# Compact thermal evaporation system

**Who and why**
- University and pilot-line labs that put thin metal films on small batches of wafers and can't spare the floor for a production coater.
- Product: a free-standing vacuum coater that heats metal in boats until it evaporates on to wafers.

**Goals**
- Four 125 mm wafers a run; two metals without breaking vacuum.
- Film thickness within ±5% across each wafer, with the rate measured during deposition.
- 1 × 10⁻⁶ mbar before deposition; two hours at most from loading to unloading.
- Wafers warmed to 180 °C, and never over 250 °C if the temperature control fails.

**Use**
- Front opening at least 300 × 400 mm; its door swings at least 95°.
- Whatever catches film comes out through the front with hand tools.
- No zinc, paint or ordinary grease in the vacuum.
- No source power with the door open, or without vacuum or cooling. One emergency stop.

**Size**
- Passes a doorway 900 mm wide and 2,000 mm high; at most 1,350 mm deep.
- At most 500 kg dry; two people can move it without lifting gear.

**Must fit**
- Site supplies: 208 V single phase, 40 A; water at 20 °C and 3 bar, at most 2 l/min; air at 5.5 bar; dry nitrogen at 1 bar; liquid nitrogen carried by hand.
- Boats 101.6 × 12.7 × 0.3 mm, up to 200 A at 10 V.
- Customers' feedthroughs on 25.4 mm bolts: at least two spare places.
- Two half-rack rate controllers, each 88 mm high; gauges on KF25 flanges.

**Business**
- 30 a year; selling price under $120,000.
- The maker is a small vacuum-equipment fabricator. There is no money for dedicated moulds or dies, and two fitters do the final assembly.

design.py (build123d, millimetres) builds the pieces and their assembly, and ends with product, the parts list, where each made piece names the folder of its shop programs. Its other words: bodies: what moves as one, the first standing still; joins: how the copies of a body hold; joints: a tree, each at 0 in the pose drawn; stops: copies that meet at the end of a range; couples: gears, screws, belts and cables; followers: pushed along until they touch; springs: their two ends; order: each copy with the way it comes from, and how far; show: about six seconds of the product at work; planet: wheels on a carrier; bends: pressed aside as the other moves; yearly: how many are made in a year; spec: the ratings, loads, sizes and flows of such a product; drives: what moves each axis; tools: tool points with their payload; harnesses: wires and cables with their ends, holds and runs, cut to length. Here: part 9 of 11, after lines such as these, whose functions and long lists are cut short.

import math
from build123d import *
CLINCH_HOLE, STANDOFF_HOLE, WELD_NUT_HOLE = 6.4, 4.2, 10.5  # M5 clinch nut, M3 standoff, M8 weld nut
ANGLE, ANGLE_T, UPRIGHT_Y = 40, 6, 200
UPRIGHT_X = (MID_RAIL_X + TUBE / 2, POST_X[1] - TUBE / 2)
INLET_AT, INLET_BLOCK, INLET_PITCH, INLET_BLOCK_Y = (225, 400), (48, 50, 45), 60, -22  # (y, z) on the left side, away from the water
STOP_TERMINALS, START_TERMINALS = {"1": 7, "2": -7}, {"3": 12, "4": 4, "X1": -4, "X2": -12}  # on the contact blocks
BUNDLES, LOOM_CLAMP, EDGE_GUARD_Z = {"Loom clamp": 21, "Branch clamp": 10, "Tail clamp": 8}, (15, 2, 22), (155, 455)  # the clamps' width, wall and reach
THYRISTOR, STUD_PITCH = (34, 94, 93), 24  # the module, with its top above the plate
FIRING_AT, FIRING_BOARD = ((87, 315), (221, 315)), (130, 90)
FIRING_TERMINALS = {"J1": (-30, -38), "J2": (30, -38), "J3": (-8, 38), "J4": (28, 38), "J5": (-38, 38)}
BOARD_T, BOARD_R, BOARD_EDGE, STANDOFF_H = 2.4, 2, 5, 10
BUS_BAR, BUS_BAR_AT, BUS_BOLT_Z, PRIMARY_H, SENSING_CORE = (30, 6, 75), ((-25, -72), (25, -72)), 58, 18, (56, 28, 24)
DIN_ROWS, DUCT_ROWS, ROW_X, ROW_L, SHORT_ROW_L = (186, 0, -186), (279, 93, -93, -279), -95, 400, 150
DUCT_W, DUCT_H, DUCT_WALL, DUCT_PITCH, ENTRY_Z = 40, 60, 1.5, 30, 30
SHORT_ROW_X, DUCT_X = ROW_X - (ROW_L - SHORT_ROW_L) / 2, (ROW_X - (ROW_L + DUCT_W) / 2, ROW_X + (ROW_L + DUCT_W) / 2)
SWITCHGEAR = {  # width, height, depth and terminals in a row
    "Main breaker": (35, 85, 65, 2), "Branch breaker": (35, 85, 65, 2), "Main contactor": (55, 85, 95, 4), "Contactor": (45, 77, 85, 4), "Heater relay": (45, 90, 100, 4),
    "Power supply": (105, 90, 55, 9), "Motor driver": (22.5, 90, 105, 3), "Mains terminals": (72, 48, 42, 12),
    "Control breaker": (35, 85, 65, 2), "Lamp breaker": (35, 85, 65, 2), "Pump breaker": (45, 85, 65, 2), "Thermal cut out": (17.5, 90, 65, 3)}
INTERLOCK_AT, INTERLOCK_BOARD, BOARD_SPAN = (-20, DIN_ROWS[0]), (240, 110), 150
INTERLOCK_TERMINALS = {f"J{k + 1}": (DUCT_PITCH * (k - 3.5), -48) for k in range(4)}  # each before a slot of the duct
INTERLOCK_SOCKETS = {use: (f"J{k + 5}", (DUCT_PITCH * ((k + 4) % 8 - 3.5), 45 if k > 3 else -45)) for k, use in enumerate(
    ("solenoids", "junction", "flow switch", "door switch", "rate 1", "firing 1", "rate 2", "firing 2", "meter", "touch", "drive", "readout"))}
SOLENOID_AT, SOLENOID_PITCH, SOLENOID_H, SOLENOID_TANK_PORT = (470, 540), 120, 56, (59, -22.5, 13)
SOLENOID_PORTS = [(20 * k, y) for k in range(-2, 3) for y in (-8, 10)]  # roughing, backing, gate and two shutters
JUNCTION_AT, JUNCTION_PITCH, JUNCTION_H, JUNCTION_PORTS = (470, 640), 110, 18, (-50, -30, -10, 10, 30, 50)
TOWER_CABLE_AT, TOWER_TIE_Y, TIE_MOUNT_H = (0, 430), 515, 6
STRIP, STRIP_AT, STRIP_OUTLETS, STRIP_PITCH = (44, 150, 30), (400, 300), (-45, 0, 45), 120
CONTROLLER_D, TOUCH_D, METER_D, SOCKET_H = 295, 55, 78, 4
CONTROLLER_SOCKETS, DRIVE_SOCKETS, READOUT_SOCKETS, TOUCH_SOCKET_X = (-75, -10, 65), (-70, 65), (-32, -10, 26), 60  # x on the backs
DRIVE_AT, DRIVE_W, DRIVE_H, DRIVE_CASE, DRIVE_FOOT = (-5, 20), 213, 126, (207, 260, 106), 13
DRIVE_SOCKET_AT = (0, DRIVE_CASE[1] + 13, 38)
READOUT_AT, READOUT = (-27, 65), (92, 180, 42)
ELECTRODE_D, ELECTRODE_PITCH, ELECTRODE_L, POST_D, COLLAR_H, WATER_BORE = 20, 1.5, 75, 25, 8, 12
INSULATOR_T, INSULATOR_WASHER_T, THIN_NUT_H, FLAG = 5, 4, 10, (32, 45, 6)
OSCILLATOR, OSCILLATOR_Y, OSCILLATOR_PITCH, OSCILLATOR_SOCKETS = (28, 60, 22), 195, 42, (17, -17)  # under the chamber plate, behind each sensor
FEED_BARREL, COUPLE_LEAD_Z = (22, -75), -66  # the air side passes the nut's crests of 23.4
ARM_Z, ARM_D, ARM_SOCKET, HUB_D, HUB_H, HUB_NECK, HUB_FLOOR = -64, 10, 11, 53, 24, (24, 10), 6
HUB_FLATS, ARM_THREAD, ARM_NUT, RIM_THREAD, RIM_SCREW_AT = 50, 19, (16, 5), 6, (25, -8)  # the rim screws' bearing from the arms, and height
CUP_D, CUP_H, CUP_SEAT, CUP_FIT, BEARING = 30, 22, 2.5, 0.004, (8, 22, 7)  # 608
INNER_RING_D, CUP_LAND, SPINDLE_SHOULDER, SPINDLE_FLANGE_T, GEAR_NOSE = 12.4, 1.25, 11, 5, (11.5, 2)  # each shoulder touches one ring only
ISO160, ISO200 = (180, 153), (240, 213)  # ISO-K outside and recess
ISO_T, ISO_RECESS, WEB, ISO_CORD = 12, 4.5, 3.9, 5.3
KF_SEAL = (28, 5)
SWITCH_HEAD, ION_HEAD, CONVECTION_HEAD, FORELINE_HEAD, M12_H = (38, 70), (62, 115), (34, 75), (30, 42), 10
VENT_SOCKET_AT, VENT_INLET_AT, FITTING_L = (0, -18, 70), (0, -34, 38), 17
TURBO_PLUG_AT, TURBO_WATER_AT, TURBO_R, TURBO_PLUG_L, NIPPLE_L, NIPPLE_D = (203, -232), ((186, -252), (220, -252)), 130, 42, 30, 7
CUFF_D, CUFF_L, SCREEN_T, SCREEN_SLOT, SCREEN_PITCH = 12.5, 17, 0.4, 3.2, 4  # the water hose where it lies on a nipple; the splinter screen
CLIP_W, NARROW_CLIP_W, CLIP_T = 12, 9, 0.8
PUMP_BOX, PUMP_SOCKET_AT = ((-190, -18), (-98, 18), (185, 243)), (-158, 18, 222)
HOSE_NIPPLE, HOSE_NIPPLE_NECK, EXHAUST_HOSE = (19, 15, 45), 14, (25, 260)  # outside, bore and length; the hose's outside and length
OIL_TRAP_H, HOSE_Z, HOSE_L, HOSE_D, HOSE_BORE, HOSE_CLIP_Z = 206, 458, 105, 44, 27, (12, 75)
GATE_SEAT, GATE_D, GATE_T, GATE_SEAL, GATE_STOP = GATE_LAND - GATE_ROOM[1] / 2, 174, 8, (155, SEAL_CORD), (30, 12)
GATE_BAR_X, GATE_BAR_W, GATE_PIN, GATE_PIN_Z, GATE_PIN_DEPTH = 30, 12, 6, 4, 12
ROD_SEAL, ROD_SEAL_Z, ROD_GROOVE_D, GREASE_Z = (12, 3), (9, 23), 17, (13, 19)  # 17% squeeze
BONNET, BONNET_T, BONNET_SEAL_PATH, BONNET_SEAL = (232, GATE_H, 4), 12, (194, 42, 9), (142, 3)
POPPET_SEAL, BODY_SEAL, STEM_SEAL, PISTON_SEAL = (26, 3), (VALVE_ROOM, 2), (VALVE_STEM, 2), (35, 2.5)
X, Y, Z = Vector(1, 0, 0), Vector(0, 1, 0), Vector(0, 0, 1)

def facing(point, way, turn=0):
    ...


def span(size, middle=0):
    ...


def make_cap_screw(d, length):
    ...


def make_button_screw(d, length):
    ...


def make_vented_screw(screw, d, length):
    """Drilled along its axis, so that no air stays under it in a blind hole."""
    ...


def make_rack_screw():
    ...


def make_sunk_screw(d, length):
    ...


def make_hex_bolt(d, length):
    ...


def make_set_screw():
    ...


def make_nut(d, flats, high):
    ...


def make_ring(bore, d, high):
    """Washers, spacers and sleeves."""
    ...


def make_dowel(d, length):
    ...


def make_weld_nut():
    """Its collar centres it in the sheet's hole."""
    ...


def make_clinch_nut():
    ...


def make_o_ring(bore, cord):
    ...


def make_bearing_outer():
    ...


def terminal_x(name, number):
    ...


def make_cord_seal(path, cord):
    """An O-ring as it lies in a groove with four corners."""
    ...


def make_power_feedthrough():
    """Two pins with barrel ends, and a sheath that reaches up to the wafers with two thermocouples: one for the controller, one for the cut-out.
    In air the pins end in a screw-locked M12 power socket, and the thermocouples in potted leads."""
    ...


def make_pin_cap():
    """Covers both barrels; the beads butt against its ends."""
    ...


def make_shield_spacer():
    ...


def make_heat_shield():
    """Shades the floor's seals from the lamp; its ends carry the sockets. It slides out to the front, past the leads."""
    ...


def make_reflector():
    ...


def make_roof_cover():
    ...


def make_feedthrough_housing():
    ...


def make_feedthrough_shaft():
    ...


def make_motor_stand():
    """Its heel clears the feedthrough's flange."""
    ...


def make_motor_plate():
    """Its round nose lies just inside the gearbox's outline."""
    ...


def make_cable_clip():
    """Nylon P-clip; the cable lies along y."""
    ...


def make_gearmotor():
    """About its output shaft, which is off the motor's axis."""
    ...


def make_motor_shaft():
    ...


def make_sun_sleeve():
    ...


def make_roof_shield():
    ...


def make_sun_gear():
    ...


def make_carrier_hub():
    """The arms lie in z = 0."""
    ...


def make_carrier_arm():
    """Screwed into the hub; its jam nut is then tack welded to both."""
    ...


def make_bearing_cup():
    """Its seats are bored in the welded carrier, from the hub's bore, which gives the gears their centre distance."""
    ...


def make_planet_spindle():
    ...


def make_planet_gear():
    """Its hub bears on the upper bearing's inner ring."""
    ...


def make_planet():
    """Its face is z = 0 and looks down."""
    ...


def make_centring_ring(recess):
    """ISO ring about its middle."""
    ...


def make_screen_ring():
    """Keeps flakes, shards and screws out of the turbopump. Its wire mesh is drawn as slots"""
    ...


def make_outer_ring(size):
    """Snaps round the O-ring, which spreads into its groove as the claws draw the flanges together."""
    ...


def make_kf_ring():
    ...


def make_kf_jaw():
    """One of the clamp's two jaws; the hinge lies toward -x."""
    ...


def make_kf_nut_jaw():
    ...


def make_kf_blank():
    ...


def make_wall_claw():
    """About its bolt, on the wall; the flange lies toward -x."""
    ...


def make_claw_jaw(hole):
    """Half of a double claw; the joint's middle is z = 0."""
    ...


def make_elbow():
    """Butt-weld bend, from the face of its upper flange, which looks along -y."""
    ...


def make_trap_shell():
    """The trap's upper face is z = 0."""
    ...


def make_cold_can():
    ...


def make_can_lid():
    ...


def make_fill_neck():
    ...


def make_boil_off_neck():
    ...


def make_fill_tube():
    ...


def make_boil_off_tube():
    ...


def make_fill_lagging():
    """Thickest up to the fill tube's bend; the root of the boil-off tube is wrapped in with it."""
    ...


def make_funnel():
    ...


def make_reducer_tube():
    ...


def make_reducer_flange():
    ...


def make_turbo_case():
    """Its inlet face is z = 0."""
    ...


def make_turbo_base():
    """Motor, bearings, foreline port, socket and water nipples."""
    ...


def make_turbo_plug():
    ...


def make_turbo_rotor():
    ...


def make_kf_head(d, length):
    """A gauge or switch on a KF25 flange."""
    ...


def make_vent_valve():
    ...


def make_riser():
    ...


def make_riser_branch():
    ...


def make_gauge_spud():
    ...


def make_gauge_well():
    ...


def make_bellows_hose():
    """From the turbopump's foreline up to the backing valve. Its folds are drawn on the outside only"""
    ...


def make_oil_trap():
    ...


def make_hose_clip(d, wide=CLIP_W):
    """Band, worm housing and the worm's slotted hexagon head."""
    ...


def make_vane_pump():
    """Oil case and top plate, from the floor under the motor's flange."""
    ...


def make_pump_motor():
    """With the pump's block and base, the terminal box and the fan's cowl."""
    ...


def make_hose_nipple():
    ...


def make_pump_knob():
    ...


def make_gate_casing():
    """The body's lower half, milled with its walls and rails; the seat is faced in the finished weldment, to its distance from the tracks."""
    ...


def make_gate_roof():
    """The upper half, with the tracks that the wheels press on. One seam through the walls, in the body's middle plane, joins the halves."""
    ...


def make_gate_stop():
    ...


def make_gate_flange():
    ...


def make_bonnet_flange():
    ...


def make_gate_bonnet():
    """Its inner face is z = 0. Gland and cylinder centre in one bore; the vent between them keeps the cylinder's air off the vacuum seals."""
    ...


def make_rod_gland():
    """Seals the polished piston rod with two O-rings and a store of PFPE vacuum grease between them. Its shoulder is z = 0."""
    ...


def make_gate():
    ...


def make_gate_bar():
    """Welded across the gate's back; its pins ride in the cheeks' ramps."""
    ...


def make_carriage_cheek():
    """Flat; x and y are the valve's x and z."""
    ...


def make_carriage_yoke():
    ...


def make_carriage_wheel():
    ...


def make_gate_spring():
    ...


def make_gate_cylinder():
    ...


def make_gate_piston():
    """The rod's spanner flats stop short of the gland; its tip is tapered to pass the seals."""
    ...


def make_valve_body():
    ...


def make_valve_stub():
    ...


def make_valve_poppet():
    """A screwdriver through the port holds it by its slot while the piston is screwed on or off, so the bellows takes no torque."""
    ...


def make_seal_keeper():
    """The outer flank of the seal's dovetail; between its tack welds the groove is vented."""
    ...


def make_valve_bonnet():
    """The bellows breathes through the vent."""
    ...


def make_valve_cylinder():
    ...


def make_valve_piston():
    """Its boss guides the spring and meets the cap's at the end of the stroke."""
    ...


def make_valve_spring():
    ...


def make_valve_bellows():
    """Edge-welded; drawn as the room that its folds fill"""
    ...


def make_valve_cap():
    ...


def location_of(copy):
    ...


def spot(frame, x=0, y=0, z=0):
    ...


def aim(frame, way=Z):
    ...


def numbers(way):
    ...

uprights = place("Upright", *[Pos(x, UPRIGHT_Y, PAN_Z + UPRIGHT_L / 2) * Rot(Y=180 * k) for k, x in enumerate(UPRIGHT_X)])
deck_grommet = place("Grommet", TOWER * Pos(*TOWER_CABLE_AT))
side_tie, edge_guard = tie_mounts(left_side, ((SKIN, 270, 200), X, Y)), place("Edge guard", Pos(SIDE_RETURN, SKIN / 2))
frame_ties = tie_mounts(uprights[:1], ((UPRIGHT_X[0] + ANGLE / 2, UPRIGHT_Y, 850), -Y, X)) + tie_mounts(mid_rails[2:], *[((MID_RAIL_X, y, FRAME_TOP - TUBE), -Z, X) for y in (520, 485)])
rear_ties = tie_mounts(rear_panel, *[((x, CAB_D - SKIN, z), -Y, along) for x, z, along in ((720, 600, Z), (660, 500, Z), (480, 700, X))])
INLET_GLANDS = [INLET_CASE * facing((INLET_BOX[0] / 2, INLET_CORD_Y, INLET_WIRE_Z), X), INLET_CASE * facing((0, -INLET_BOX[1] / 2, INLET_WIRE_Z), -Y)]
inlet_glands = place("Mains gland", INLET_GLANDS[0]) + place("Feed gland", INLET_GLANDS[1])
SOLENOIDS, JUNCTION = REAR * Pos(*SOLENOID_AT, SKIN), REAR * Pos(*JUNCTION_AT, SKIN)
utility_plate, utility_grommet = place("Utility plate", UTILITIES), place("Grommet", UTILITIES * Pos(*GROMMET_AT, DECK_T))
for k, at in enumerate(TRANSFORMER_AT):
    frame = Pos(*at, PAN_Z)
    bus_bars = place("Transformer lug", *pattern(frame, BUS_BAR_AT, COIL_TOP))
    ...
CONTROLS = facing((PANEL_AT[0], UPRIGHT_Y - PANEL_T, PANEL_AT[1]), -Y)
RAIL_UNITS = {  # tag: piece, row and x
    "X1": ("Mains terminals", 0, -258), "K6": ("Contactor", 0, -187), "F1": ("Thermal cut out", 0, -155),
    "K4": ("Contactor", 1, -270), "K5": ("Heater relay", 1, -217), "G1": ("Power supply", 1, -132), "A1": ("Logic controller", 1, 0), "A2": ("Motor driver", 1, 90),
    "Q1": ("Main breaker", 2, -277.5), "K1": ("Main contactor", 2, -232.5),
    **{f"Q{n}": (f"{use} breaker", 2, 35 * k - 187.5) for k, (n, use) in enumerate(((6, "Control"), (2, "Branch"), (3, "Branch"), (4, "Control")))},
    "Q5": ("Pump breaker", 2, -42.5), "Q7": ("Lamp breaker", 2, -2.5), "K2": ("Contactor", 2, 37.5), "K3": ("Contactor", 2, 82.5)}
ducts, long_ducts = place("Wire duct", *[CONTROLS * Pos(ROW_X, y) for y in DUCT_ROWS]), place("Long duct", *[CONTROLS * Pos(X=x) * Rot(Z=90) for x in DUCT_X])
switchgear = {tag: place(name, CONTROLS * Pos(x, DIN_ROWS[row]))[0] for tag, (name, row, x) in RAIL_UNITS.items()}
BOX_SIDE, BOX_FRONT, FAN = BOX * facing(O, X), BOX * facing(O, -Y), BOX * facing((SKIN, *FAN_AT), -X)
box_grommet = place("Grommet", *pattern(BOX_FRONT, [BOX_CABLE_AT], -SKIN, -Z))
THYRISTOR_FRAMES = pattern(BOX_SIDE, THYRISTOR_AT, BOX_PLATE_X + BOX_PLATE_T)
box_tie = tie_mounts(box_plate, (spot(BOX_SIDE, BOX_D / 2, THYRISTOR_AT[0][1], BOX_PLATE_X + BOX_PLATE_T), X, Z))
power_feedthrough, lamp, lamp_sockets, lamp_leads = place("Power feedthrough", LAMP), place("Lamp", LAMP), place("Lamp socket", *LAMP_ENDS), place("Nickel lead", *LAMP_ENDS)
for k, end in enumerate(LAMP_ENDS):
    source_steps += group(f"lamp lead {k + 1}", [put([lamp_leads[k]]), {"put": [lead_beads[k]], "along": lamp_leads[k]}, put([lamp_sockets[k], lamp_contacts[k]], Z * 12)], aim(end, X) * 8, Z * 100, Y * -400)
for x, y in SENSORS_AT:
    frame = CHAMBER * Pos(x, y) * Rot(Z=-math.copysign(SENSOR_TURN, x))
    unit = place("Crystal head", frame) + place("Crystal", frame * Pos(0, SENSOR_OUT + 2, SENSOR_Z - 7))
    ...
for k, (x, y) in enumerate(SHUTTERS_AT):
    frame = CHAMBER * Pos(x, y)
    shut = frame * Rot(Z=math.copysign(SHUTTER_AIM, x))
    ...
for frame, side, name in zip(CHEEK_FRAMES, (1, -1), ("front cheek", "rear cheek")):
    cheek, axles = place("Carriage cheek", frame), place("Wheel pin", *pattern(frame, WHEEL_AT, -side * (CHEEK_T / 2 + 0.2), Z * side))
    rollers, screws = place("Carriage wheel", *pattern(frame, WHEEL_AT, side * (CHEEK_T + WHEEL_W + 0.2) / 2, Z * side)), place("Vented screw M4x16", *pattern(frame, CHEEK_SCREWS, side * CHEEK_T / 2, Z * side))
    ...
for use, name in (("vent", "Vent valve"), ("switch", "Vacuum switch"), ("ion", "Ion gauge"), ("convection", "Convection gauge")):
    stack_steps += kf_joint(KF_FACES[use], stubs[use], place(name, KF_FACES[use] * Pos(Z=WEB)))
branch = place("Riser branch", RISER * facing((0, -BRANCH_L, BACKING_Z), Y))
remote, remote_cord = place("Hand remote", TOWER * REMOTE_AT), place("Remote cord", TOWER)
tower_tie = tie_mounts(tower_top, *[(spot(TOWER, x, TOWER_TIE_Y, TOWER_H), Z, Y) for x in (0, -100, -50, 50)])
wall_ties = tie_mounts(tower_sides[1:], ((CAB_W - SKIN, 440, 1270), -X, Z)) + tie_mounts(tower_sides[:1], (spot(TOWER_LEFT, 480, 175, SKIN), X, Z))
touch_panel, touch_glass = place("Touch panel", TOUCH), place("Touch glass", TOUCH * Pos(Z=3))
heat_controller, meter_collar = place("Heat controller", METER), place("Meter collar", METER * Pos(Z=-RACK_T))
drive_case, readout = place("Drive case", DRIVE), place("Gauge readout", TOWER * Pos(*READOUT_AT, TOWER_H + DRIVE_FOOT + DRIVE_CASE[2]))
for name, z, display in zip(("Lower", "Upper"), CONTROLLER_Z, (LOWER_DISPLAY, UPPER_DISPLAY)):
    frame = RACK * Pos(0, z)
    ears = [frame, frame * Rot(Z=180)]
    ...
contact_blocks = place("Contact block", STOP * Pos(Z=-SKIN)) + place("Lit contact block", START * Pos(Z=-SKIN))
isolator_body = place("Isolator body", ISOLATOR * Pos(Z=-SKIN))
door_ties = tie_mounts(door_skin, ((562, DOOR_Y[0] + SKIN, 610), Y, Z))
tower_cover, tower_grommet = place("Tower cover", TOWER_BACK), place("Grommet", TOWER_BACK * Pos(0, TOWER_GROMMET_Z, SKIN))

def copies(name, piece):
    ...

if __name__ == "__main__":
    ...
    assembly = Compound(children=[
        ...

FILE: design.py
        *copies("Pin cap", make_pin_cap()),  # Pin cap
        *copies("Reflector", make_reflector()),  # Reflector
        *copies("Heat shield", make_heat_shield()),  # Heat shield
        *copies("Shield spacer", make_shield_spacer()),  # Shield spacer
        *copies("Power feedthrough", make_power_feedthrough()),  # Power feedthrough
        *copies("Roof cover", make_roof_cover()),  # Roof cover
        *copies("Feedthrough housing", make_feedthrough_housing()),  # Feedthrough housing
        *copies("Feedthrough shaft", make_feedthrough_shaft()),  # Feedthrough shaft
        *copies("Motor stand", make_motor_stand()),  # Motor stand
        *copies("Motor plate", make_motor_plate()),  # Motor plate
        *copies("Cable clip", make_cable_clip()),  # Cable clip
        *copies("Gearmotor", make_gearmotor()),  # Gearmotor
        *copies("Motor shaft", make_motor_shaft()),  # Motor shaft
        *copies("Sun sleeve", make_sun_sleeve()),  # Sun sleeve
        *copies("Roof shield", make_roof_shield()),  # Roof shield
        *copies("Sun gear", make_sun_gear()),  # Sun gear
        *copies("Carrier hub", make_carrier_hub()),  # Carrier hub
        *copies("Carrier arm", make_carrier_arm()),  # Carrier arm
        *copies("Bearing cup", make_bearing_cup()),  # Bearing cup
        *copies("Bearing outer ring", make_bearing_outer()),  # Bearing outer ring
        *copies("Bearing inner ring", make_ring(BEARING[0], INNER_RING_D, BEARING[2])),  # Bearing inner ring
        *copies("Planet spindle", make_planet_spindle()),  # Planet spindle
        *copies("Planet gear", make_planet_gear()),  # Planet gear
        *copies("Planet", make_planet()),  # Planet
        *copies("ISO160 ring", make_centring_ring(ISO160[1])),  # ISO160 ring
        *copies("ISO200 ring", make_centring_ring(ISO200[1])),  # ISO200 ring
        *copies("ISO200 screen ring", make_screen_ring()),  # ISO200 screen ring
        *copies("ISO160 outer ring", make_outer_ring(ISO160)),  # ISO160 outer ring
        *copies("ISO200 outer ring", make_outer_ring(ISO200)),  # ISO200 outer ring
        *copies("ISO160 seal", make_o_ring(ISO160[1] + 2, ISO_CORD)),  # ISO160 seal
        *copies("ISO200 seal", make_o_ring(ISO200[1] + 2, ISO_CORD)),  # ISO200 seal
        *copies("Wall claw", make_wall_claw()),  # Wall claw
        *copies("Plain claw jaw", make_claw_jaw(10.5)),  # Plain claw jaw
        *copies("Tapped claw jaw", make_claw_jaw(10)),  # Tapped claw jaw
        *copies("Elbow", make_elbow()),  # Elbow
        *copies("Gate", make_gate()),  # Gate
        *copies("Gate seal", make_o_ring(*GATE_SEAL)),  # Gate seal
        *copies("Gate bar", make_gate_bar()),  # Gate bar
        *copies("Ramp pin", make_dowel(GATE_PIN, 20)),  # Ramp pin
        *copies("Gate casing", make_gate_casing()),  # Gate casing
        *copies("Gate roof", make_gate_roof()),  # Gate roof
        *copies("Gate stop", make_gate_stop()),  # Gate stop
        *copies("Gate flange", make_gate_flange()),  # Gate flange
        *copies("Bonnet flange", make_bonnet_flange()),  # Bonnet flange
        *copies("Gate bonnet", make_gate_bonnet()),  # Gate bonnet
        *copies("Rod gland", make_rod_gland()),  # Rod gland
        *copies("Rod seal", make_o_ring(*ROD_SEAL)),  # Rod seal
        *copies("Bonnet seal", make_cord_seal(BONNET_SEAL_PATH, BONNET_SEAL[1])),  # Bonnet seal
        *copies("Carriage cheek", make_carriage_cheek()),  # Carriage cheek
        *copies("Carriage yoke", make_carriage_yoke()),  # Carriage yoke
        *copies("Carriage wheel", make_carriage_wheel()),  # Carriage wheel
        *copies("Wheel pin", make_dowel(GATE_PIN, 14)),  # Wheel pin
        *copies("Gate spring", make_gate_spring()),  # Gate spring
        *copies("Gate cylinder", make_gate_cylinder()),  # Gate cylinder
        *copies("Gate piston", make_gate_piston()),  # Gate piston
        *copies("Trap shell", make_trap_shell()),  # Trap shell
        *copies("Cold can", make_cold_can()),  # Cold can
        *copies("Can lid", make_can_lid()),  # Can lid
        *copies("Fill tube", make_fill_tube()),  # Fill tube
        *copies("Boil off tube", make_boil_off_tube()),  # Boil off tube
        *copies("Fill neck", make_fill_neck()),  # Fill neck
        *copies("Boil off neck", make_boil_off_neck()),  # Boil off neck
        *copies("Fill lagging", make_fill_lagging()),  # Fill lagging
        *copies("Funnel", make_funnel()),  # Funnel
        *copies("Reducer tube", make_reducer_tube()),  # Reducer tube
        *copies("Reducer flange", make_reducer_flange()),  # Reducer flange
        *copies("Turbo case", make_turbo_case()),  # Turbo case
        *copies("Turbo base", make_turbo_base()),  # Turbo base
        *copies("Turbo plug", make_turbo_plug()),  # Turbo plug
        *copies("Hose cuff", make_ring(NIPPLE_D, CUFF_D, CUFF_L)),  # Hose cuff
        *copies("Water clip", make_hose_clip(CUFF_D, NARROW_CLIP_W)),  # Water clip
        *copies("Turbo rotor", make_turbo_rotor()),  # Turbo rotor
        *copies("KF25 ring", make_kf_ring()),  # KF25 ring
        *copies("KF25 seal", make_o_ring(*KF_SEAL)),  # KF25 seal
        *copies("KF25 clamp jaw", make_kf_jaw()),  # KF25 clamp jaw
        *copies("KF25 clamp nut jaw", make_kf_nut_jaw()),  # KF25 clamp nut jaw
        *copies("KF25 blank", make_kf_blank()),  # KF25 blank
        *copies("Valve body", make_valve_body()),  # Valve body
        *copies("Valve poppet", make_valve_poppet()),  # Valve poppet
        *copies("Seal keeper", make_seal_keeper()),  # Seal keeper
        *copies("Valve stub", make_valve_stub()),  # Valve stub
        *copies("Valve bonnet", make_valve_bonnet()),  # Valve bonnet
        *copies("Valve bellows", make_valve_bellows()),  # Valve bellows
        *copies("Valve cylinder", make_valve_cylinder()),  # Valve cylinder
        *copies("Valve piston", make_valve_piston()),  # Valve piston
        *copies("Valve spring", make_valve_spring()),  # Valve spring
        *copies("Valve cap", make_valve_cap()),  # Valve cap
        *copies("Poppet seal", make_o_ring(*POPPET_SEAL)),  # Poppet seal
        *copies("Body seal", make_o_ring(*BODY_SEAL)),  # Body seal
        *copies("Stem seal", make_o_ring(*STEM_SEAL)),  # Stem seal
        *copies("Piston seal", make_o_ring(*PISTON_SEAL)),  # Piston seal
        *copies("Vent valve", make_vent_valve()),  # Vent valve
        *copies("Vacuum switch", make_kf_head(*SWITCH_HEAD)),  # Vacuum switch
        *copies("Ion gauge", make_kf_head(*ION_HEAD)),  # Ion gauge
        *copies("Convection gauge", make_kf_head(*CONVECTION_HEAD)),  # Convection gauge
        *copies("Foreline gauge", make_kf_head(*FORELINE_HEAD)),  # Foreline gauge
        *copies("Riser", make_riser()),  # Riser
        *copies("Riser branch", make_riser_branch()),  # Riser branch
        *copies("Gauge spud", make_gauge_spud()),  # Gauge spud
        *copies("Gauge well", make_gauge_well()),  # Gauge well
        *copies("Bellows hose", make_bellows_hose()),  # Bellows hose
        *copies("Pump hose", make_ring(HOSE_BORE, HOSE_D, HOSE_L)),  # Pump hose
        *copies("Hose clip", make_hose_clip(HOSE_D)),  # Hose clip
        *copies("Oil trap", make_oil_trap()),  # Oil trap
        *copies("Vane pump", make_vane_pump()),  # Vane pump
        *copies("Pump motor", make_pump_motor()),  # Pump motor
        *copies("Pump knob", make_pump_knob()),  # Pump knob
        *copies("Hose nipple", make_hose_nipple()),  # Hose nipple

        *copies("Exhaust hose", make_ring(HOSE_NIPPLE[0] - 0.4, *EXHAUST_HOSE)),  # Exhaust hose
        *copies("Exhaust clip", make_hose_clip(EXHAUST_HOSE[0])),  # Exhaust clip
        *copies("Button screw M3x6", make_button_screw(3, 6)),  # Button screw M3x6
        *copies("Button screw M4x6", make_button_screw(4, 6)),  # Button screw M4x6
        *copies("Button screw M4x10", make_button_screw(4, 10)),  # Button screw M4x10
        *copies("Button screw M5x8", make_button_screw(5, 8)),  # Button screw M5x8
        *copies("Button screw M6x10", make_button_screw(6, 10)),  # Button screw M6x10
        *copies("Rack screw", make_rack_screw()),  # Rack screw
        *copies("Cap screw M4x8", make_cap_screw(4, 8)),  # Cap screw M4x8
        *copies("Cap screw M5x10", make_cap_screw(5, 10)),  # Cap screw M5x10
        *copies("Cap screw M5x16", make_cap_screw(5, 16)),  # Cap screw M5x16
        *copies("Cap screw M5x20", make_cap_screw(5, 20)),  # Cap screw M5x20
        *copies("Cap screw M5x90", make_cap_screw(5, 90)),  # Cap screw M5x90
        *copies("Cap screw M6x20", make_cap_screw(6, 20)),  # Cap screw M6x20
        *copies("Cap screw M8x16", make_cap_screw(8, 16)),  # Cap screw M8x16
        *copies("Vented screw M3x5", make_vented_screw(make_cap_screw, 3, 5)),  # Vented screw M3x5
        *copies("Vented screw M4x6", make_vented_screw(make_button_screw, 4, 6)),  # Vented screw M4x6
        *copies("Vented screw M4x16", make_vented_screw(make_button_screw, 4, 16)),  # Vented screw M4x16
        *copies("Vented screw M5x10", make_vented_screw(make_cap_screw, 5, 10)),  # Vented screw M5x10
        *copies("Vented screw M5x16", make_vented_screw(make_cap_screw, 5, 16)),  # Vented screw M5x16
        *copies("Vented screw M5x40", make_vented_screw(make_cap_screw, 5, 40)),  # Vented screw M5x40
        *copies("Vented screw M5x55", make_vented_screw(make_cap_screw, 5, 55)),  # Vented screw M5x55
        *copies("Vented screw M5x70", make_vented_screw(make_cap_screw, 5, 70)),  # Vented screw M5x70
        *copies("Vented screw M6x18", make_vented_screw(make_cap_screw, 6, 18)),  # Vented screw M6x18
        *copies("Sunk screw M4x12", make_vented_screw(make_sunk_screw, 4, 12)),  # Sunk screw M4x12
        *copies("Sunk screw M4x16", make_sunk_screw(4, 16)),  # Sunk screw M4x16
        *copies("Set screw M4x5", make_set_screw()),  # Set screw M4x5
        *copies("Hex bolt M8x16", make_hex_bolt(8, 16)),  # Hex bolt M8x16
        *copies("Hex bolt M8x25", make_hex_bolt(8, 25)),  # Hex bolt M8x25
        *copies("Hex bolt M10x16", make_hex_bolt(10, 16)),  # Hex bolt M10x16
        *copies("Hex bolt M10x20", make_hex_bolt(10, 20)),  # Hex bolt M10x20
        *copies("Hex bolt M10x35", make_hex_bolt(10, 35)),  # Hex bolt M10x35
        *copies("Hex bolt M10x45", make_hex_bolt(10, 45)),  # Hex bolt M10x45
        *copies("Nut M6", make_nut(6, 10, 5.2)),  # Nut M6
        *copies("Nut M10", make_nut(10, 16, 8.4)),  # Nut M10
        *copies("Thin nut M10", make_nut(ARM_D, *ARM_NUT)),  # Thin nut M10
        *copies("Thin nut M14", make_nut(14, 21, 7)),  # Thin nut M14
        *copies("Thin nut M16", make_nut(16, 24, 8)),  # Thin nut M16
        *copies("Thin nut M20", make_nut(ELECTRODE_D, 30, THIN_NUT_H)),  # Thin nut M20
        *copies("Clinch nut M5", make_clinch_nut()),  # Clinch nut M5
        *copies("Weld nut M8", make_weld_nut()),  # Weld nut M8
        *copies("Standoff M3x10", make_ring(3, STANDOFF_HOLE, STANDOFF_H)),  # Standoff M3x10
        *copies("Washer M5", make_ring(5.3, 10, 1)),  # Washer M5
        *copies("Wide washer M3", make_ring(3.2, 9, 0.8)),  # Wide washer M3
        *copies("Wide washer M5", make_ring(5.3, 15, 1.2)),  # Wide washer M5
        *copies("Lock washer M5", make_ring(5.4, 9, 1.8)),  # Lock washer M5
        *copies("Safety washer M8", make_ring(8.4, 13, 0.8)),  # Safety washer M8
        *copies("Safety washer M10", make_ring(10.5, 16, 1)),  # Safety washer M10
    ])


def joint(name, kind, on, moves, frame, way=Z, **more):
    return {"name": name, "type": kind, "on": on, "moves": moves, "at": spot(frame), "axis": numbers(aim(frame, way)), **more}


def drive(name, fixed, moving, rated, peak, speed):
    return {"joint": name, "by": [fixed, moving], "rated": rated, "peak": peak, "speed": speed, "brake": False}


def spring(copy, foot, head, length):
    return {"copy": copy, "from": [foot, spot(location_of(copy))], "to": [head, spot(location_of(copy), z=length)]}


def flow(of, bar, start, finish, bore, valve=None, stroke=0):
    return {"of": of, "bar": bar, "in": start, "out": finish, "bore": bore, **({"open": {valve: stroke}, "shut": {valve: 0}} if valve else {})}


SIDES, LINE_VALVES = ("left", "right"), ("roughing", "backing")


# ======== Cables and hoses ========
# Supply: 208 V single phase, 40 A, through the mains gland, the inlet block in its sealed box, door isolator and main breaker Q1 to the main contactor K1.
#   Each source, 10 A (Q2, Q3): contactor (K2, K3), thyristor unit with its firing board, transformer; 10 V 200 A on 120 mm2 to the electrodes.
#   Turbopump drive and both rate controllers, 2.9 A (Q4): by the outlet strip. Vane pump, 4.7 A at full load (Q5): by K4.
#   Lamp, 2.4 A (Q7, 30 mA): K6 and K5 each break both lines.
#   The 24 V supply G1 hangs on Q6, ahead of K1. Terminals 3, 6 to 9 and 12 of X1 are earthed through their rail.
#   The two lines ahead of the isolator are sheathed and orange. Every contactor has its poles on T1-B1 to T3-B3 and its coil on T4-B4.
# 24 V, 4 A, goes by the stop button (NC, 1-2) and the start button (NO, 3-4) or the holding contact of K1 to the interlock board, and from its five fuses to:
#   logic controller (and from its outputs solenoid bank, vent valve and K4); touch panel, temperature controller and gauge readout;
#   door, flow and air switches, and by the junction box fan, water valve, ion gauge, vacuum switch and reeds; the motor driver, and from it the gearmotor.
# The stop button drops the main contactor and every 24 V drive, so the vacuum and water valves shut. Door, vacuum, flow and air switches in series enable the sources and the lamp.
# The air switch also drops the gate's solenoid: the reservoir shuts the gate, and the logic controller stops the turbopump.
# The vacuum switch's relay and the gate's open reed enable the ion gauge, on pin 8 of the junction box's cable and the fourth core of its own.
# The cut-out F1 reads its own thermocouple at the wafers (T1, T2); its contact (B1-B3) drops K6, and so both poles of the lamp.
def line_end(copy, by, frame, **more):
    """The cable or its plug leaves along the frame's z."""
    return {"on": copy, "by": by, "at": spot(frame), "out": numbers(aim(frame)), "row": numbers(aim(frame, X)), **more}


def head_socket(copy, head):
    return line_end(copy, "M12 4", location_of(copy) * Pos(Z=head[1] + M12_H))


def hose_end(copy, mouth, way=Z):
    return line_end(copy, "fitting", location_of(copy) * facing(mouth, way))


def fitting_end(copy):
    return hose_end(copy, (0, 0, FITTING_L))


def solenoid_port(k):
    return hose_end("Solenoid bank-1", (*SOLENOID_PORTS[k], SOLENOID_H))


def junction_port(k):
    return line_end("Junction box-1", "M12 4", JUNCTION * Pos(JUNCTION_PORTS[k], 0, JUNCTION_H + M12_H), keyed="marker sleeves")


def oscillator_end(number, by, socket):
    return unit_end(f"Oscillator-{number}", by, (0, OSCILLATOR_SOCKETS[socket], OSCILLATOR[2] + M12_H), Z, keyed="marker sleeves")


def through(grommet, x=0, y=0):
    """Two points that lead a line in through a grommet."""
    return [spot(location_of(grommet[0]), x, y, z) for z in (20, -25)]


def tied(mount, d):
    return {"tie": mount, "at": spot(location_of(mount), z=TIE_MOUNT_H + d / 2), "along": numbers(aim(location_of(mount), Y))}


def clamped(name, number):
    clamp = f"{name}-{number}"
    return {"by": clamp, "at": spot(location_of(clamp), z=LOOM_CLAMP[1] + BUNDLES[name] / 2), "along": numbers(aim(location_of(clamp), Y))}


def single(name, line, start, finish, length, points, after=remote[0], **holds):
    """A harness of one cable or hose, as a rule laid before the covers go on."""
    return {"name": name, "after": after, "ends": {"a": start, "b": finish}, "holds": holds,
            "runs": [["a", length, *points, "b"]], "cables": [{**line, "from": "a", "to": "b"}]}


def unit_end(copy, by, mouth, way, **more):
    return line_end(copy, by, location_of(copy) * facing(mouth, way), **more)


def stud_end(number, way):
    stud = f"Earth stud-{number}"
    return {"on": stud, "by": "ring M6", "at": spot(location_of(stud), z=1), "out": numbers(way), "row": numbers(aim(location_of(stud)))}


def fork(at, along):
    return {"at": list(at), "along": numbers(along)}


class Loom:
    """A branching harness."""

    def __init__(self, name):
        self.name, self.ends, self.holds, self.runs, self.wires, self.cables = name, {}, {}, [], [], []

    def pin(self, name):
        return name

    def run(self, *via, **words):
        self.runs.append({"via": list(via), **words})

    def wire(self, net, size, amps, *pins):
        """From each pin to the next."""
        self.wires += [[net, self.pin(a), self.pin(b), size, amps] for a, b in zip(pins, pins[1:])]

    def cable(self, line, amps, *cores):
        """Each core is (net, pin, pin)."""
        pins = [(net, self.pin(a).split("."), self.pin(b).split(".")) for net, a, b in cores]
        self.cables.append({"kind": line["kind"], "d": line["d"], "from": pins[0][1][0], "to": pins[0][2][0],
                            "cores": [[net, a[1], b[1], colour, amps * (net != "PE")] for (net, a, b), colour in zip(pins, line["colours"])]})

    def lead(self, line, start, finish, **more):
        """A ready-made cable, or a unit's own."""
        self.cables.append({**line, "from": start, "to": finish, **more})

    def harness(self):
        return {"name": self.name, "after": remote[0], "ends": self.ends, "holds": self.holds, "runs": self.runs, "wires": self.wires, "cables": self.cables}


class PanelLoom(Loom):
    """Its trunk lies in one of the long ducts, at a height above the control plate. "K1:T2" is the second terminal on top of K1, B is for below."""

    def __init__(self, name, side, height, rows):
        super().__init__(name)
        self.side, self.height, self.rows, self.drops = side, height, rows, {}

    def pin(self, name):
        tag, _, terminal = name.partition(":")
        if not terminal:
            return name
        piece, row, middle = RAIL_UNITS[tag]
        _, high, _, poles = SWITCHGEAR[piece]
        up, number, together = 1 if terminal[0] == "T" else -1, int(terminal[1:]), 3 if poles % 3 == 0 else 4 if poles > 4 else 2
        first, y = number - (number - 1) % together, DIN_ROWS[row] + up * high / 2
        end, x = f"{tag} {terminal[0]}{first}", middle + terminal_x(piece, first + (together - 1) / 2)
        self.drops[end] = (x, y + up * FERRULE_L, ENTRY_Z)
        pins = self.ends.setdefault(end, line_end(switchgear[tag], "ferrule", CONTROLS * facing((x, y, ENTRY_Z), Y * up), pins={}, after=switchgear[tag]))["pins"]
        pins[str(number)] = spot(CONTROLS, middle + terminal_x(piece, number), y, ENTRY_Z)
        return f"{end}.{number}"

    def board_end(self, ref, at, reach, height, **more):
        """On the interlock board; reach is how far the connector stands out toward its duct."""
        self.ends[ref] = {"board": "Interlock board-1", "ref": ref, **more}
        self.drops[ref] = (INTERLOCK_AT[0] + at[0], INTERLOCK_AT[1] + at[1] + math.copysign(reach, at[1]), height)

    def stop(self, x, y, along):
        name = f"duct {x:g} {y:g}"
        self.holds[name] = fork(spot(CONTROLS, x, y, self.height), along)
        return name, (x, y, self.height)

    def crossing(self, row):
        return self.stop(DUCT_X[self.side], DUCT_ROWS[row], Z)

    def dress(self, start, *points, to, dressed=True, **words):
        way = [start[1], *points, to[1]]
        self.run(start[0], round(sum(map(math.dist, way, way[1:]))) + 2 * len(points), *[spot(CONTROLS, *p) for p in points], to[0], dressed=dressed, **words)

    def run_through(self, name):
        """Makes one run of two that meet where nothing branches."""
        first, second, *others = [run for run in self.runs if name in run["via"]]
        if not others:
            (start, near, *before, _), (_, far, *after) = first["via"], second["via"]
            self.runs.remove(first)
            self.runs.remove(second)
            self.runs.append({**(first if near > 2 * far else second), "via": [start, near + far, *before, self.holds.pop(name)["at"], *after]})

    def harness(self):
        """Each group of wires branches off just ahead of the nearest slot."""
        trunk, spine = [self.crossing(row) for row in range(self.rows)], long_ducts[self.side]
        for a, b in zip(trunk, trunk[1:]):
            self.dress(a, to=b, **{"in": spine})
        for last, duct, row in zip(trunk, ducts, DUCT_ROWS):
            near = [drop for drop in self.drops.items() if abs(drop[1][1] - row) < DUCT_ROWS[1]]
            for end, (x, y, z) in sorted(near, key=lambda drop: drop[1], reverse=bool(self.side)):
                slot = ROW_X + DUCT_PITCH * math.floor((x - ROW_X) / DUCT_PITCH + 0.5)
                stiff = any(cable["from"] == end for cable in self.cables)
                branch = self.stop(slot + ((25 if stiff else 10) if self.side else -10), row, X)
                if branch != last:
                    self.dress(last, to=branch, **{"in": duct if abs(last[1][0] + branch[1][0] - 2 * ROW_X) < ROW_L else spine})
                self.dress(branch, (slot, row + math.copysign(DUCT_W / 2, y - row), z + (self.height - z) / (5 if stiff else 2)), to=(end, (x, y, z)), dressed=not stiff)
                last = branch
        for name in [name for name in self.holds if name.startswith("duct")]:
            self.run_through(name)
        return super().harness()


AIR_HOSE, WATER_HOSE = {"kind": "white PU hose 6x4", "d": 6}, {"kind": "black rubber hose 12x6", "d": 12}
SENSOR_CABLE = {"kind": "black sensor cable 4x0.34", "d": 5, "amps": 0.25}
LOOM_SIGNALS = {"ion": (0, 135), "switch": (1, 150), "vent": (2, 170), "reeds": (3, 190)}  # port, and length of the tail
LOOM_AIR = {"rough": (0, 135), "gate open": (4, 175), "gate shut": (5, 170)}

FERRULE_L, SIGNAL = 5, "0.5 mm2 blue"
CORD = {"kind": "black mains cable 3x1.0", "d": 6.5, "colours": ("brown", "blue", "green-yellow")}
LIVE_FEED = {"kind": "orange sheathed flex cable 1x10", "d": 8, "colours": ("orange",)}
SCREENED, TRUNK_CABLE = {"kind": "grey screened twisted pair cable 4x0.25", "d": 4.4}, {"kind": "grey control cable 8x0.25", "d": 5.4}
TWIN_LEAD, JUMPER_CORD = {"kind": "grey twisted pair cable 2x0.34", "d": 3.6, "amps": 0.1}, {"kind": "black mains cord 3x1.0, C14 to C13", "d": 6.5}
COAX, THERMOCOUPLE = {"kind": "black coax RG174", "d": 2.8, "amps": 0.01}, {"kind": "green thermocouple cable type K 2x0.22", "d": 3, "amps": 0}
COOLING_HOSE = {"kind": "blue PU hose 6x4", "d": 6}

# ---- Mains ----
mains = PanelLoom("Mains loom", 0, 18, rows=4)
mains.ends.update({
    "inlet": unit_end("Inlet block-1", "ferrule", (0, INLET_BLOCK[1] / 2, INLET_BLOCK[2] - 12), Y, pitch=15),
    **{f"{use} earth": stud_end(n, way) for n, (use, way) in enumerate((("site", -X), ("plate", -X), ("bond", -X), ("box", -Z), ("chamber", Y), ("tower", -Z), ("door", -Z)), 1)},
    "isolator in": unit_end(isolator_body[0], "ferrule", (0, 33, -30), Y, pitch=18), "isolator out": unit_end(isolator_body[0], "ferrule", (0, -33, -30), -Y, pitch=18),
    **{use: unit_end(copy, "ferrule", (-15, 0, -36), -X, pins={pin: spot(location_of(copy), -15, y, -36) for pin, y in terminals.items()})
       for use, copy, terminals in zip(("stop", "start"), contact_blocks, (STOP_TERMINALS, START_TERMINALS))},
    "pump": unit_end("Pump motor-1", "C13", Vector(PUMP_SOCKET_AT) + Y * SOCKET_H, Y), "strip": unit_end("Outlet strip-1", "lead", (STRIP[0] / 2, -60, STRIP[2] / 2), X),
    "lamp": unit_end(power_feedthrough[0], "M12 power 3", (0, 0, FEED_BARREL[1] - M12_H), -Z, exit=numbers(X), row=numbers(Y))})
for n, frame in enumerate(THYRISTOR_FRAMES, 1):
    mains.ends.update({
        f"thyristor {n}": {**unit_end(f"Thyristor unit-{n}", "ring M5", (0, 0, THYRISTOR[2]), -X), "row": numbers(aim(frame)),
                           "pins": {str(k): spot(frame, 0, y, THYRISTOR[2]) for k, y in enumerate(span(STUD_PITCH), 1)}},
        f"line {n}": {"board": f"Firing board-{n}", "ref": "J5"}, f"primary {n}": unit_end(f"Primary block-{n}", "ferrule", (0, -12, PRIMARY_H / 2), -Y, pitch=10)})
mains.holds.update({
    "gland": {"by": inlet_glands[1], "at": spot(INLET_GLANDS[1], z=13), "along": numbers(Z)}, "side": tied(side_tie[0], CORD["d"]), "foot": fork((80, 175, 170), Y), "pan": clamped("Loom clamp", 1),
    "hinge": clamped("Loom clamp", 2), "door": clamped("Loom clamp", 3), "switches": fork((390, -20, 540), X), "feed": tied(door_ties[0], 16),
    "upright": tied(frame_ties[0], 22), "head": fork((580, 320, 860), Y),
    "rail": clamped("Branch clamp", 1), "floor": fork((350, 440, 992), X), "back": fork((690, 500, 780), Y), "rear": tied(rear_ties[0], 12),
    "screen": clamped("Branch clamp", 2), "primaries": fork((375, 462, 325), X), "screen end": clamped("Tail clamp", 1),
    "box": fork((690, 680, 760), Y), "source 1": fork((705, 630, 630), Z), "source 2": fork((705, 764, 630), Z),
    "tower": fork((590, 470, 1125), Z), "wall": tied(wall_ties[1], CORD["d"])})
mains.run("inlet", 51, "gland", 175, [45, 235, 215], "foot")
mains.run("foot", 135, "side", 1275, [16, 450, 200], [35, 510, 300], [60, 530, 460], *through(utility_grommet, -2, 22)[::-1], [110, 690, 440], [130, 850, 230], [170, 1000, 190], "pump")
mains.run("foot", 155, [130, 240, 155], "site earth")
mains.run("foot", 145, [125, 122, 150], "plate earth")
mains.run("foot", 130, [130, 205, 152], "bond earth")
mains.run("foot", 102, "pan", 420, [110, 10, 220], [130, 0, 310], "hinge", 295, [125, -8, 470], [200, -15, 530], "door", 94, "switches", cover="spiral")
mains.run("switches", 95, [430, -35, 575], "door earth")
mains.run("switches", 115, [450, -7, 572], "start")
mains.run("switches", 170, [445, 0, 600], [460, -7, 644], "stop")
mains.run("switches", 285, [500, -14, 525], [610, -14, 525], "isolator out")
mains.run("switches", 250, [480, -14, 535], [555, -25, 545], "feed", 190, [565, -25, 680], [615, -14, 695], "isolator in")
mains.run("foot", 190, [160, 170, 186], mains.crossing(3)[0], cover="ties")
mains.run(mains.crossing(0)[0], 335, [265, 180, 825], [360, 183, 850], "upright", 200, [570, 210, 855], "head", cover="spiral")
mains.run("head", 270, [550, 425, 975], "rail", 115, "floor", cover="ties")
mains.run("floor", 120, "lamp")
mains.run("floor", 230, [262, 432, 1000], [228, 400, 1030], "chamber earth")
mains.run("head", 245, [660, 410, 800], "back", cover="ties")
mains.run("back", 225, [720, 570, 700], "rear", 520, [700, 560, 420], [520, 470, 330], "screen", 52, "primaries", cover="ties")
mains.run("primaries", 88, [347, 440, 314], "primary 2")
mains.run("primaries", 188, "screen end", 110, [137, 435, 312], "primary 1")
mains.run("back", 210, *through(box_grommet, 12, -6)[::-1], "box", cover="ties")
mains.run("box", 135, [690, 660, 800], [680, 612, 825], "box earth")
mains.run("box", 175, [705, 690, 720], [705, 635, 680], "source 1")
mains.run("box", 190, [705, 755, 720], "source 2")
for n, (y, _) in enumerate(FIRING_AT, 1):
    mains.run(f"source {n}", 75, spot(BOX_SIDE, y - 45, 467, 160), f"thyristor {n}")
    mains.run(f"source {n}", 195, spot(BOX_SIDE, y - 57, 410, 140), spot(BOX_SIDE, y - 40, 380, 80), f"line {n}")
mains.run("head", 360, [590, 400, 930], *through(deck_grommet, -17, 0)[::-1], "tower", cover="ties")
mains.run("tower", 110, [540, 500, 1125], "tower earth")
mains.run("tower", 140, [545, 492, 1180], "wall", 105, "strip")

for pole, colour in ((1, "black"), (2, "red")):
    line, heavy, branch = f"L{pole}", f"10 mm2 flex {colour}", f"2.5 mm2 {colour}"
    mains.cable(LIVE_FEED, 31, (line, f"inlet.{pole + 1}", f"isolator in.{pole}"))
    mains.wire(f"0{line}", heavy, 31, f"isolator out.{pole}", f"Q1:B{pole}")
    mains.wire(f"1{line}", heavy, 31, f"Q1:T{pole}", f"K1:T{pole}")
    mains.wire(f"1{line}", heavy, 1, f"K1:T{pole}", f"Q6:T{pole}")
    mains.wire(f"2{line}", heavy, 30, f"K1:B{pole}", f"Q2:B{pole}")
    for n in (1, 2):
        mains.wire(f"{n + 2}{line}", branch, 10, f"Q{n + 1}:T{pole}", f"K{n + 1}:T{pole}")
    mains.wire(f"2{line}", heavy, 20, *[f"Q{n}:B{pole}" for n in (2, 3, 4, 5, 7)])
    mains.wire(f"5{line}", f"1.5 mm2 {colour}", 2.9, f"Q4:T{pole}", f"X1:B{pole}")
    for net, *pins in ((11, f"Q7:T{pole}", f"K6:T{pole}"), (8, f"K6:B{pole}", f"K5:T{pole + 2}"), (9, f"K5:T{pole}", f"X1:B{pole + 9}")):
        mains.wire(f"{net}{line}", f"1.5 mm2 {colour}", 2.4, *pins)
    mains.wire(f"10{line}", f"1.5 mm2 {colour}", 4.7, f"Q5:T{pole}", f"K4:T{pole}")
    mains.wire(f"6{line}", f"1.5 mm2 {colour}", 4.7, f"K4:B{pole}", f"X1:B{pole + 3}")
    mains.wire(f"7{line}", f"1.5 mm2 {colour}", 1, f"Q6:B{pole}", f"G1:B{pole}")
for n in (1, 2):
    mains.wire(f"S{n}L1", "2.5 mm2 black", 10, f"K{n + 1}:B1", f"thyristor {n}.1")
    mains.wire(f"S{n}U", "2.5 mm2 black", 10, f"thyristor {n}.2", f"primary {n}.1")
    mains.wire(f"S{n}L2", "2.5 mm2 red", 10, f"K{n + 1}:B2", f"primary {n}.2")
    mains.wire(f"S{n}L2>L2", "1.5 mm2 red", 0.01, f"K{n + 1}:B2", f"line {n}.1")
for first, end, number, amps in ((1, "strip", 5, 2.9), (4, "pump", 6, 4.7), (10, "lamp", 9, 2.4)):
    mains.cable(CORD, amps, *[(net, f"X1:T{first + k}", f"{end}.{k + 1}") for k, net in enumerate((f"{number}L1", f"{number}L2", "PE"))])
mains.wire("PE", "10 mm2 flex green-yellow", 0, "inlet.1", "site earth.1")
mains.wire("PE", "4 mm2 flex green-yellow", 0, "plate earth.1", "X1:B3")
mains.wire("PE", "10 mm2 flex green-yellow", 0, "bond earth.1", "door earth.1")
for pins in (("X1:B7", "G1:B3"), ("X1:B8", "primary 2.3", "primary 1.3"), ("X1:T7", "box earth.1"), ("X1:T8", "chamber earth.1"), ("X1:T9", "tower earth.1")):
    mains.wire("PE", "2.5 mm2 green-yellow", 0, *pins)
mains.board_end("J1", INTERLOCK_TERMINALS["J1"], 2 * FERRULE_L, 14)
for net, *pins in (("24V", "G1:T1", "stop.1"), ("STOP", "stop.2", "start.3", "K1:T3"), ("+24V", "start.4", "K1:B3", "K1:T4", "J1.1")):
    mains.wire(net, "1 mm2 flex blue", 4.3, *pins)
mains.wire("0V", "1 mm2 flex white", 4, "G1:T3", "J1.2")
mains.wire("+24V", "1 mm2 flex blue", 0.02, "J1.1", "start.X1")
mains.wire("0V", "1 mm2 flex white", 0.3, "start.X2", "K1:B4", "G1:T3")

# ---- 24 V and signals ----
control = PanelLoom("Control loom", 1, 44, rows=4)
for ref in ("J2", "J3", "J4"):
    control.board_end(ref, INTERLOCK_TERMINALS[ref], 2 * FERRULE_L, 14)
for use, (ref, at) in INTERLOCK_SOCKETS.items():
    control.board_end(ref, at, 18, 13, keyed="marker sleeves")
    control.lead(TRUNK_CABLE if use in ("solenoids", "junction") else SCREENED, ref, use, amps=0.6)
control.ends.update({
    "door switch": unit_end("Door switch-1", "lead", (-9, 0, -8), -X), "flow switch": unit_end("Flow switch-1", "M12 4", (0, 22, 30), Y),
    "junction": unit_end("Junction box-1", "M12 8", (JUNCTION_PITCH / 2 + 7 + M12_H, 0, JUNCTION_H / 2), X),
    "solenoids": unit_end("Solenoid bank-1", "D-sub 9", (SOLENOID_PITCH / 2 + 7 + SOCKET_H, 0, 11), X),
    **{f"rate {n}": unit_end(f"{use} controller-1", "D-sub 9", (CONTROLLER_SOCKETS[2], 0, -CONTROLLER_D - SOCKET_H), -Z, keyed="marker sleeves") for n, use in enumerate(("Lower", "Upper"), 1)},
    "meter": unit_end(heat_controller[0], "ferrule", (0, 12, -METER_D), -Z, pitch=7), "touch": unit_end(touch_panel[0], "pluggable 5.08 4", (TOUCH_SOCKET_X, 0, -TOUCH_D - SOCKET_H), -Z),
    "motor": unit_end("Motor socket-1", "solder", (0, 0, -18), -Z, pitch=5), "couple": unit_end(power_feedthrough[0], "lead", (4, 10.3, COUPLE_LEAD_Z), Y),
    "drive": unit_end(drive_case[0], "D-sub 9", (DRIVE_SOCKETS[1], DRIVE_CASE[1] + SOCKET_H, DRIVE_SOCKET_AT[2]), Y, after=tower_grommet[0], keyed="marker sleeves"),
    "readout": unit_end(readout[0], "D-sub 9", (READOUT_SOCKETS[2], READOUT[1] + SOCKET_H, READOUT[2] / 2), Y, after=tower_grommet[0], keyed="marker sleeves")})
for n in (1, 2):
    control.ends.update({f"firing {n}": {"board": f"Firing board-{n}", "ref": "J1"}, f"current {n}": {"board": f"Firing board-{n}", "ref": "J2"},
                         f"core {n}": unit_end(f"Current transformer-{n}", "lead", (SENSING_CORE[0] / 2, 0, SENSING_CORE[2] / 2), X)})
control.holds.update({
    "upright": {"tie": uprights[1], "at": [UPRIGHT_X[1] - ANGLE / 2, UPRIGHT_Y - 12, 860], "along": numbers(Z)}, "head": fork((720, 340, 930), Y),
    "back": fork((630, 520, 800), Z), "valves": fork((650, 570, 620), Z), "rear": tied(rear_ties[1], 6), "low": fork((600, 540, 440), X), "cores": fork((450, 285, 290), Y),
    "plate": tied(box_tie[0], 9), "boards": fork((660, 754, 365), Z),
    "tower": fork((720, 450, 1125), Z), "wall": tied(wall_ties[0], 10), "panel": fork((750, 440, 1350), Z), "top": {**tied(tower_tie[3], 7), "after": tower_grommet[0]},
    "shelf": fork((699, 440, 1555), Y), "rail": tied(frame_ties[2], THERMOCOUPLE["d"])})
control.run(control.crossing(2)[0], 215, [735, 145, 372], [735, 25, 400], "door switch")
control.run(control.crossing(0)[0], 135, "upright", 255, [690, 188, 912], [684, 240, 930], "head", cover="ties")
control.run("head", 275, [660, 480, 880], "back", cover="ties")
control.run("head", 330, [680, 385, 950], [540, 470, 995], "rail", 255, [380, 480, 1005], [255, 484, 1018], "couple")
control.run("back", 385, *through(box_grommet, -12, 0)[::-1], [635, 720, 740], [615, 754, 680], "plate", 245, [645, 754, 500], "boards", cover="ties")
for n, ((y, z), lengths) in enumerate(zip(FIRING_AT, ((175, 120), (135, 175))), 1):
    control.run("boards", lengths[0], spot(BOX_SIDE, y + FIRING_TERMINALS["J1"][0], z - 105, 85), f"firing {n}")
    control.run("boards", lengths[1], spot(BOX_SIDE, y + FIRING_TERMINALS["J2"][0], z - 105, 85), f"current {n}")
control.run("back", 200, "valves")
control.run("valves", 85, [620, 585, 640], "junction")
control.run("valves", 140, [625, 585, 545], "solenoids")
control.run("valves", 130, "rear", 110, "low")
control.run("low", 245, [500, 570, 480], "flow switch")
control.run("low", 360, [470, 400, 330], "cores", cover="ties")
control.run("cores", 65, [430, 305, 280], "core 2")
control.run("cores", 290, [400, 275, 282], [245, 280, 280], [220, 308, 280], "core 1")
control.run("head", 315, [680, 440, 970], *through(deck_grommet, 17, 0)[::-1], "tower", cover="ties")
control.run("tower", 90, [716, 410, 1112], "rate 1")
control.run("tower", 135, [716, 420, 1190], "rate 2")
control.run("tower", 165, "wall", 90, "panel")
control.run("panel", 345, [740, 300, 1320], "meter")
control.run("panel", 375, [715, 300, 1420], "touch")
control.run("panel", 335, [690, 420, 1480], "motor", cover="twisted")
control.run("panel", 425, [680, 490, 1445], *through(tower_grommet, -18, 0)[::-1], [690, 620, 1480], [699, 600, 1535], "top", 110, "shelf")
control.run("shelf", 105, "drive")
control.run("shelf", 205, [660, 370, 1655], "readout")

for net, *pins in (("HEAT", "J2.1", "K5:B1"), ("READY", "J2.2", "F1:B1"), ("LAMP", "F1:B3", "K6:T4"), ("PUMP", "J2.3", "K4:T4"), ("ON1", "J3.1", "K2:T4"), ("ON2", "J3.2", "K3:T4"),
                   ("ROTATE", "J4.3", "A2:T3")):
    control.wire(net, SIGNAL, 0.2, *pins)
for pins in (("J2.4", "F1:B2", "K6:B4", "K5:B2", "K4:B4"), ("J3.3", "K3:B4", "K2:B4"), ("J4.2", "A2:T2")):
    control.wire("0V", "0.5 mm2 white", 1, *pins)
for net, *pins in (("MOTOR24", "J4.1", "A2:T1"), ("M+", "A2:B1", "motor.1"), ("M-", "A2:B2", "motor.2")):
    control.wire(net, SIGNAL, 1, *pins)
control.cable({**THERMOCOUPLE, "colours": ("green", "white")}, 0, ("TC+", "F1:T1", "couple.1"), ("TC-", "F1:T2", "couple.2"))
for n in (1, 2):
    control.lead(TWIN_LEAD, f"core {n}", f"current {n}")

gates = [Loom(f"Gate lead {n}{'ab'[k]}") for n in (1, 2) for k in (0, 1)]
for loom, (n, ref, nets) in zip(gates, [(n, ref, nets) for n in (1, 2) for ref, nets in (("J3", ("G1", "K1")), ("J4", ("K2", "G2")))]):
    x = FIRING_TERMINALS[ref][0]
    loom.ends = {"module": unit_end(f"Thyristor unit-{n}", "lead", (math.copysign(8, x), -THYRISTOR[1] / 2, THYRISTOR[2] - 12), -Y), "board": {"board": f"Firing board-{n}", "ref": ref}}
    loom.run("module", 100, spot(THYRISTOR_FRAMES[n - 1], x, -80, 45), "board", cover="twisted")
    for pin, net in enumerate(nets, 1):
        loom.wire(net, "0.5 mm2 600 V " + ("yellow" if net[0] == "G" else "red"), 0.2, f"module.{pin}", f"board.{pin}")

# ---- Crystals, thermocouple and gauges ----
sensors = Loom("Sensor loom")
sensors.ends = {"couple": unit_end(power_feedthrough[0], "lead", (-4, 10.3, COUPLE_LEAD_Z), Y), "meter": unit_end(heat_controller[0], "screw", (0, -12, -METER_D), -Z)}
sensors.holds = {"floor": fork((400, 505, 950), X), "rail": tied(frame_ties[1], 6), "tower": fork((655, 425, 1085), Z)}
sensors.run("couple", 240, [226, 490, 1005], [280, 500, 965], "floor")

sensors.run("floor", 90, "rail", 320, [620, 430, 985], *through(deck_grommet, 0, -19)[::-1], "tower")
sensors.run("tower", 510, [680, 400, 1265], [725, 250, 1275], "meter")
sensors.lead(THERMOCOUPLE, "couple", "meter")
for n, (use, way, tail) in enumerate((("Lower", (325, [165, 530, 925], [300, 505, 925]), 70), ("Upper", (120, [345, 520, 940]), 145)), 1):
    sensors.ends[f"oscillator {n}"] = oscillator_end(n, "BNC", 1)
    sensors.ends[f"rate {n}"] = unit_end(f"{use} controller-1", "BNC", (CONTROLLER_SOCKETS[1], 0, -CONTROLLER_D - M12_H), -Z, keyed="marker sleeves")
    sensors.run(f"oscillator {n}", *way, "floor")
    sensors.run("tower", tail, f"rate {n}")
    sensors.lead(COAX, f"oscillator {n}", f"rate {n}")

gauges = Loom("Gauge loom")
gauges.ends = {"chamber": head_socket("Convection gauge-1", CONVECTION_HEAD), "foreline": head_socket("Foreline gauge-1", FORELINE_HEAD)}
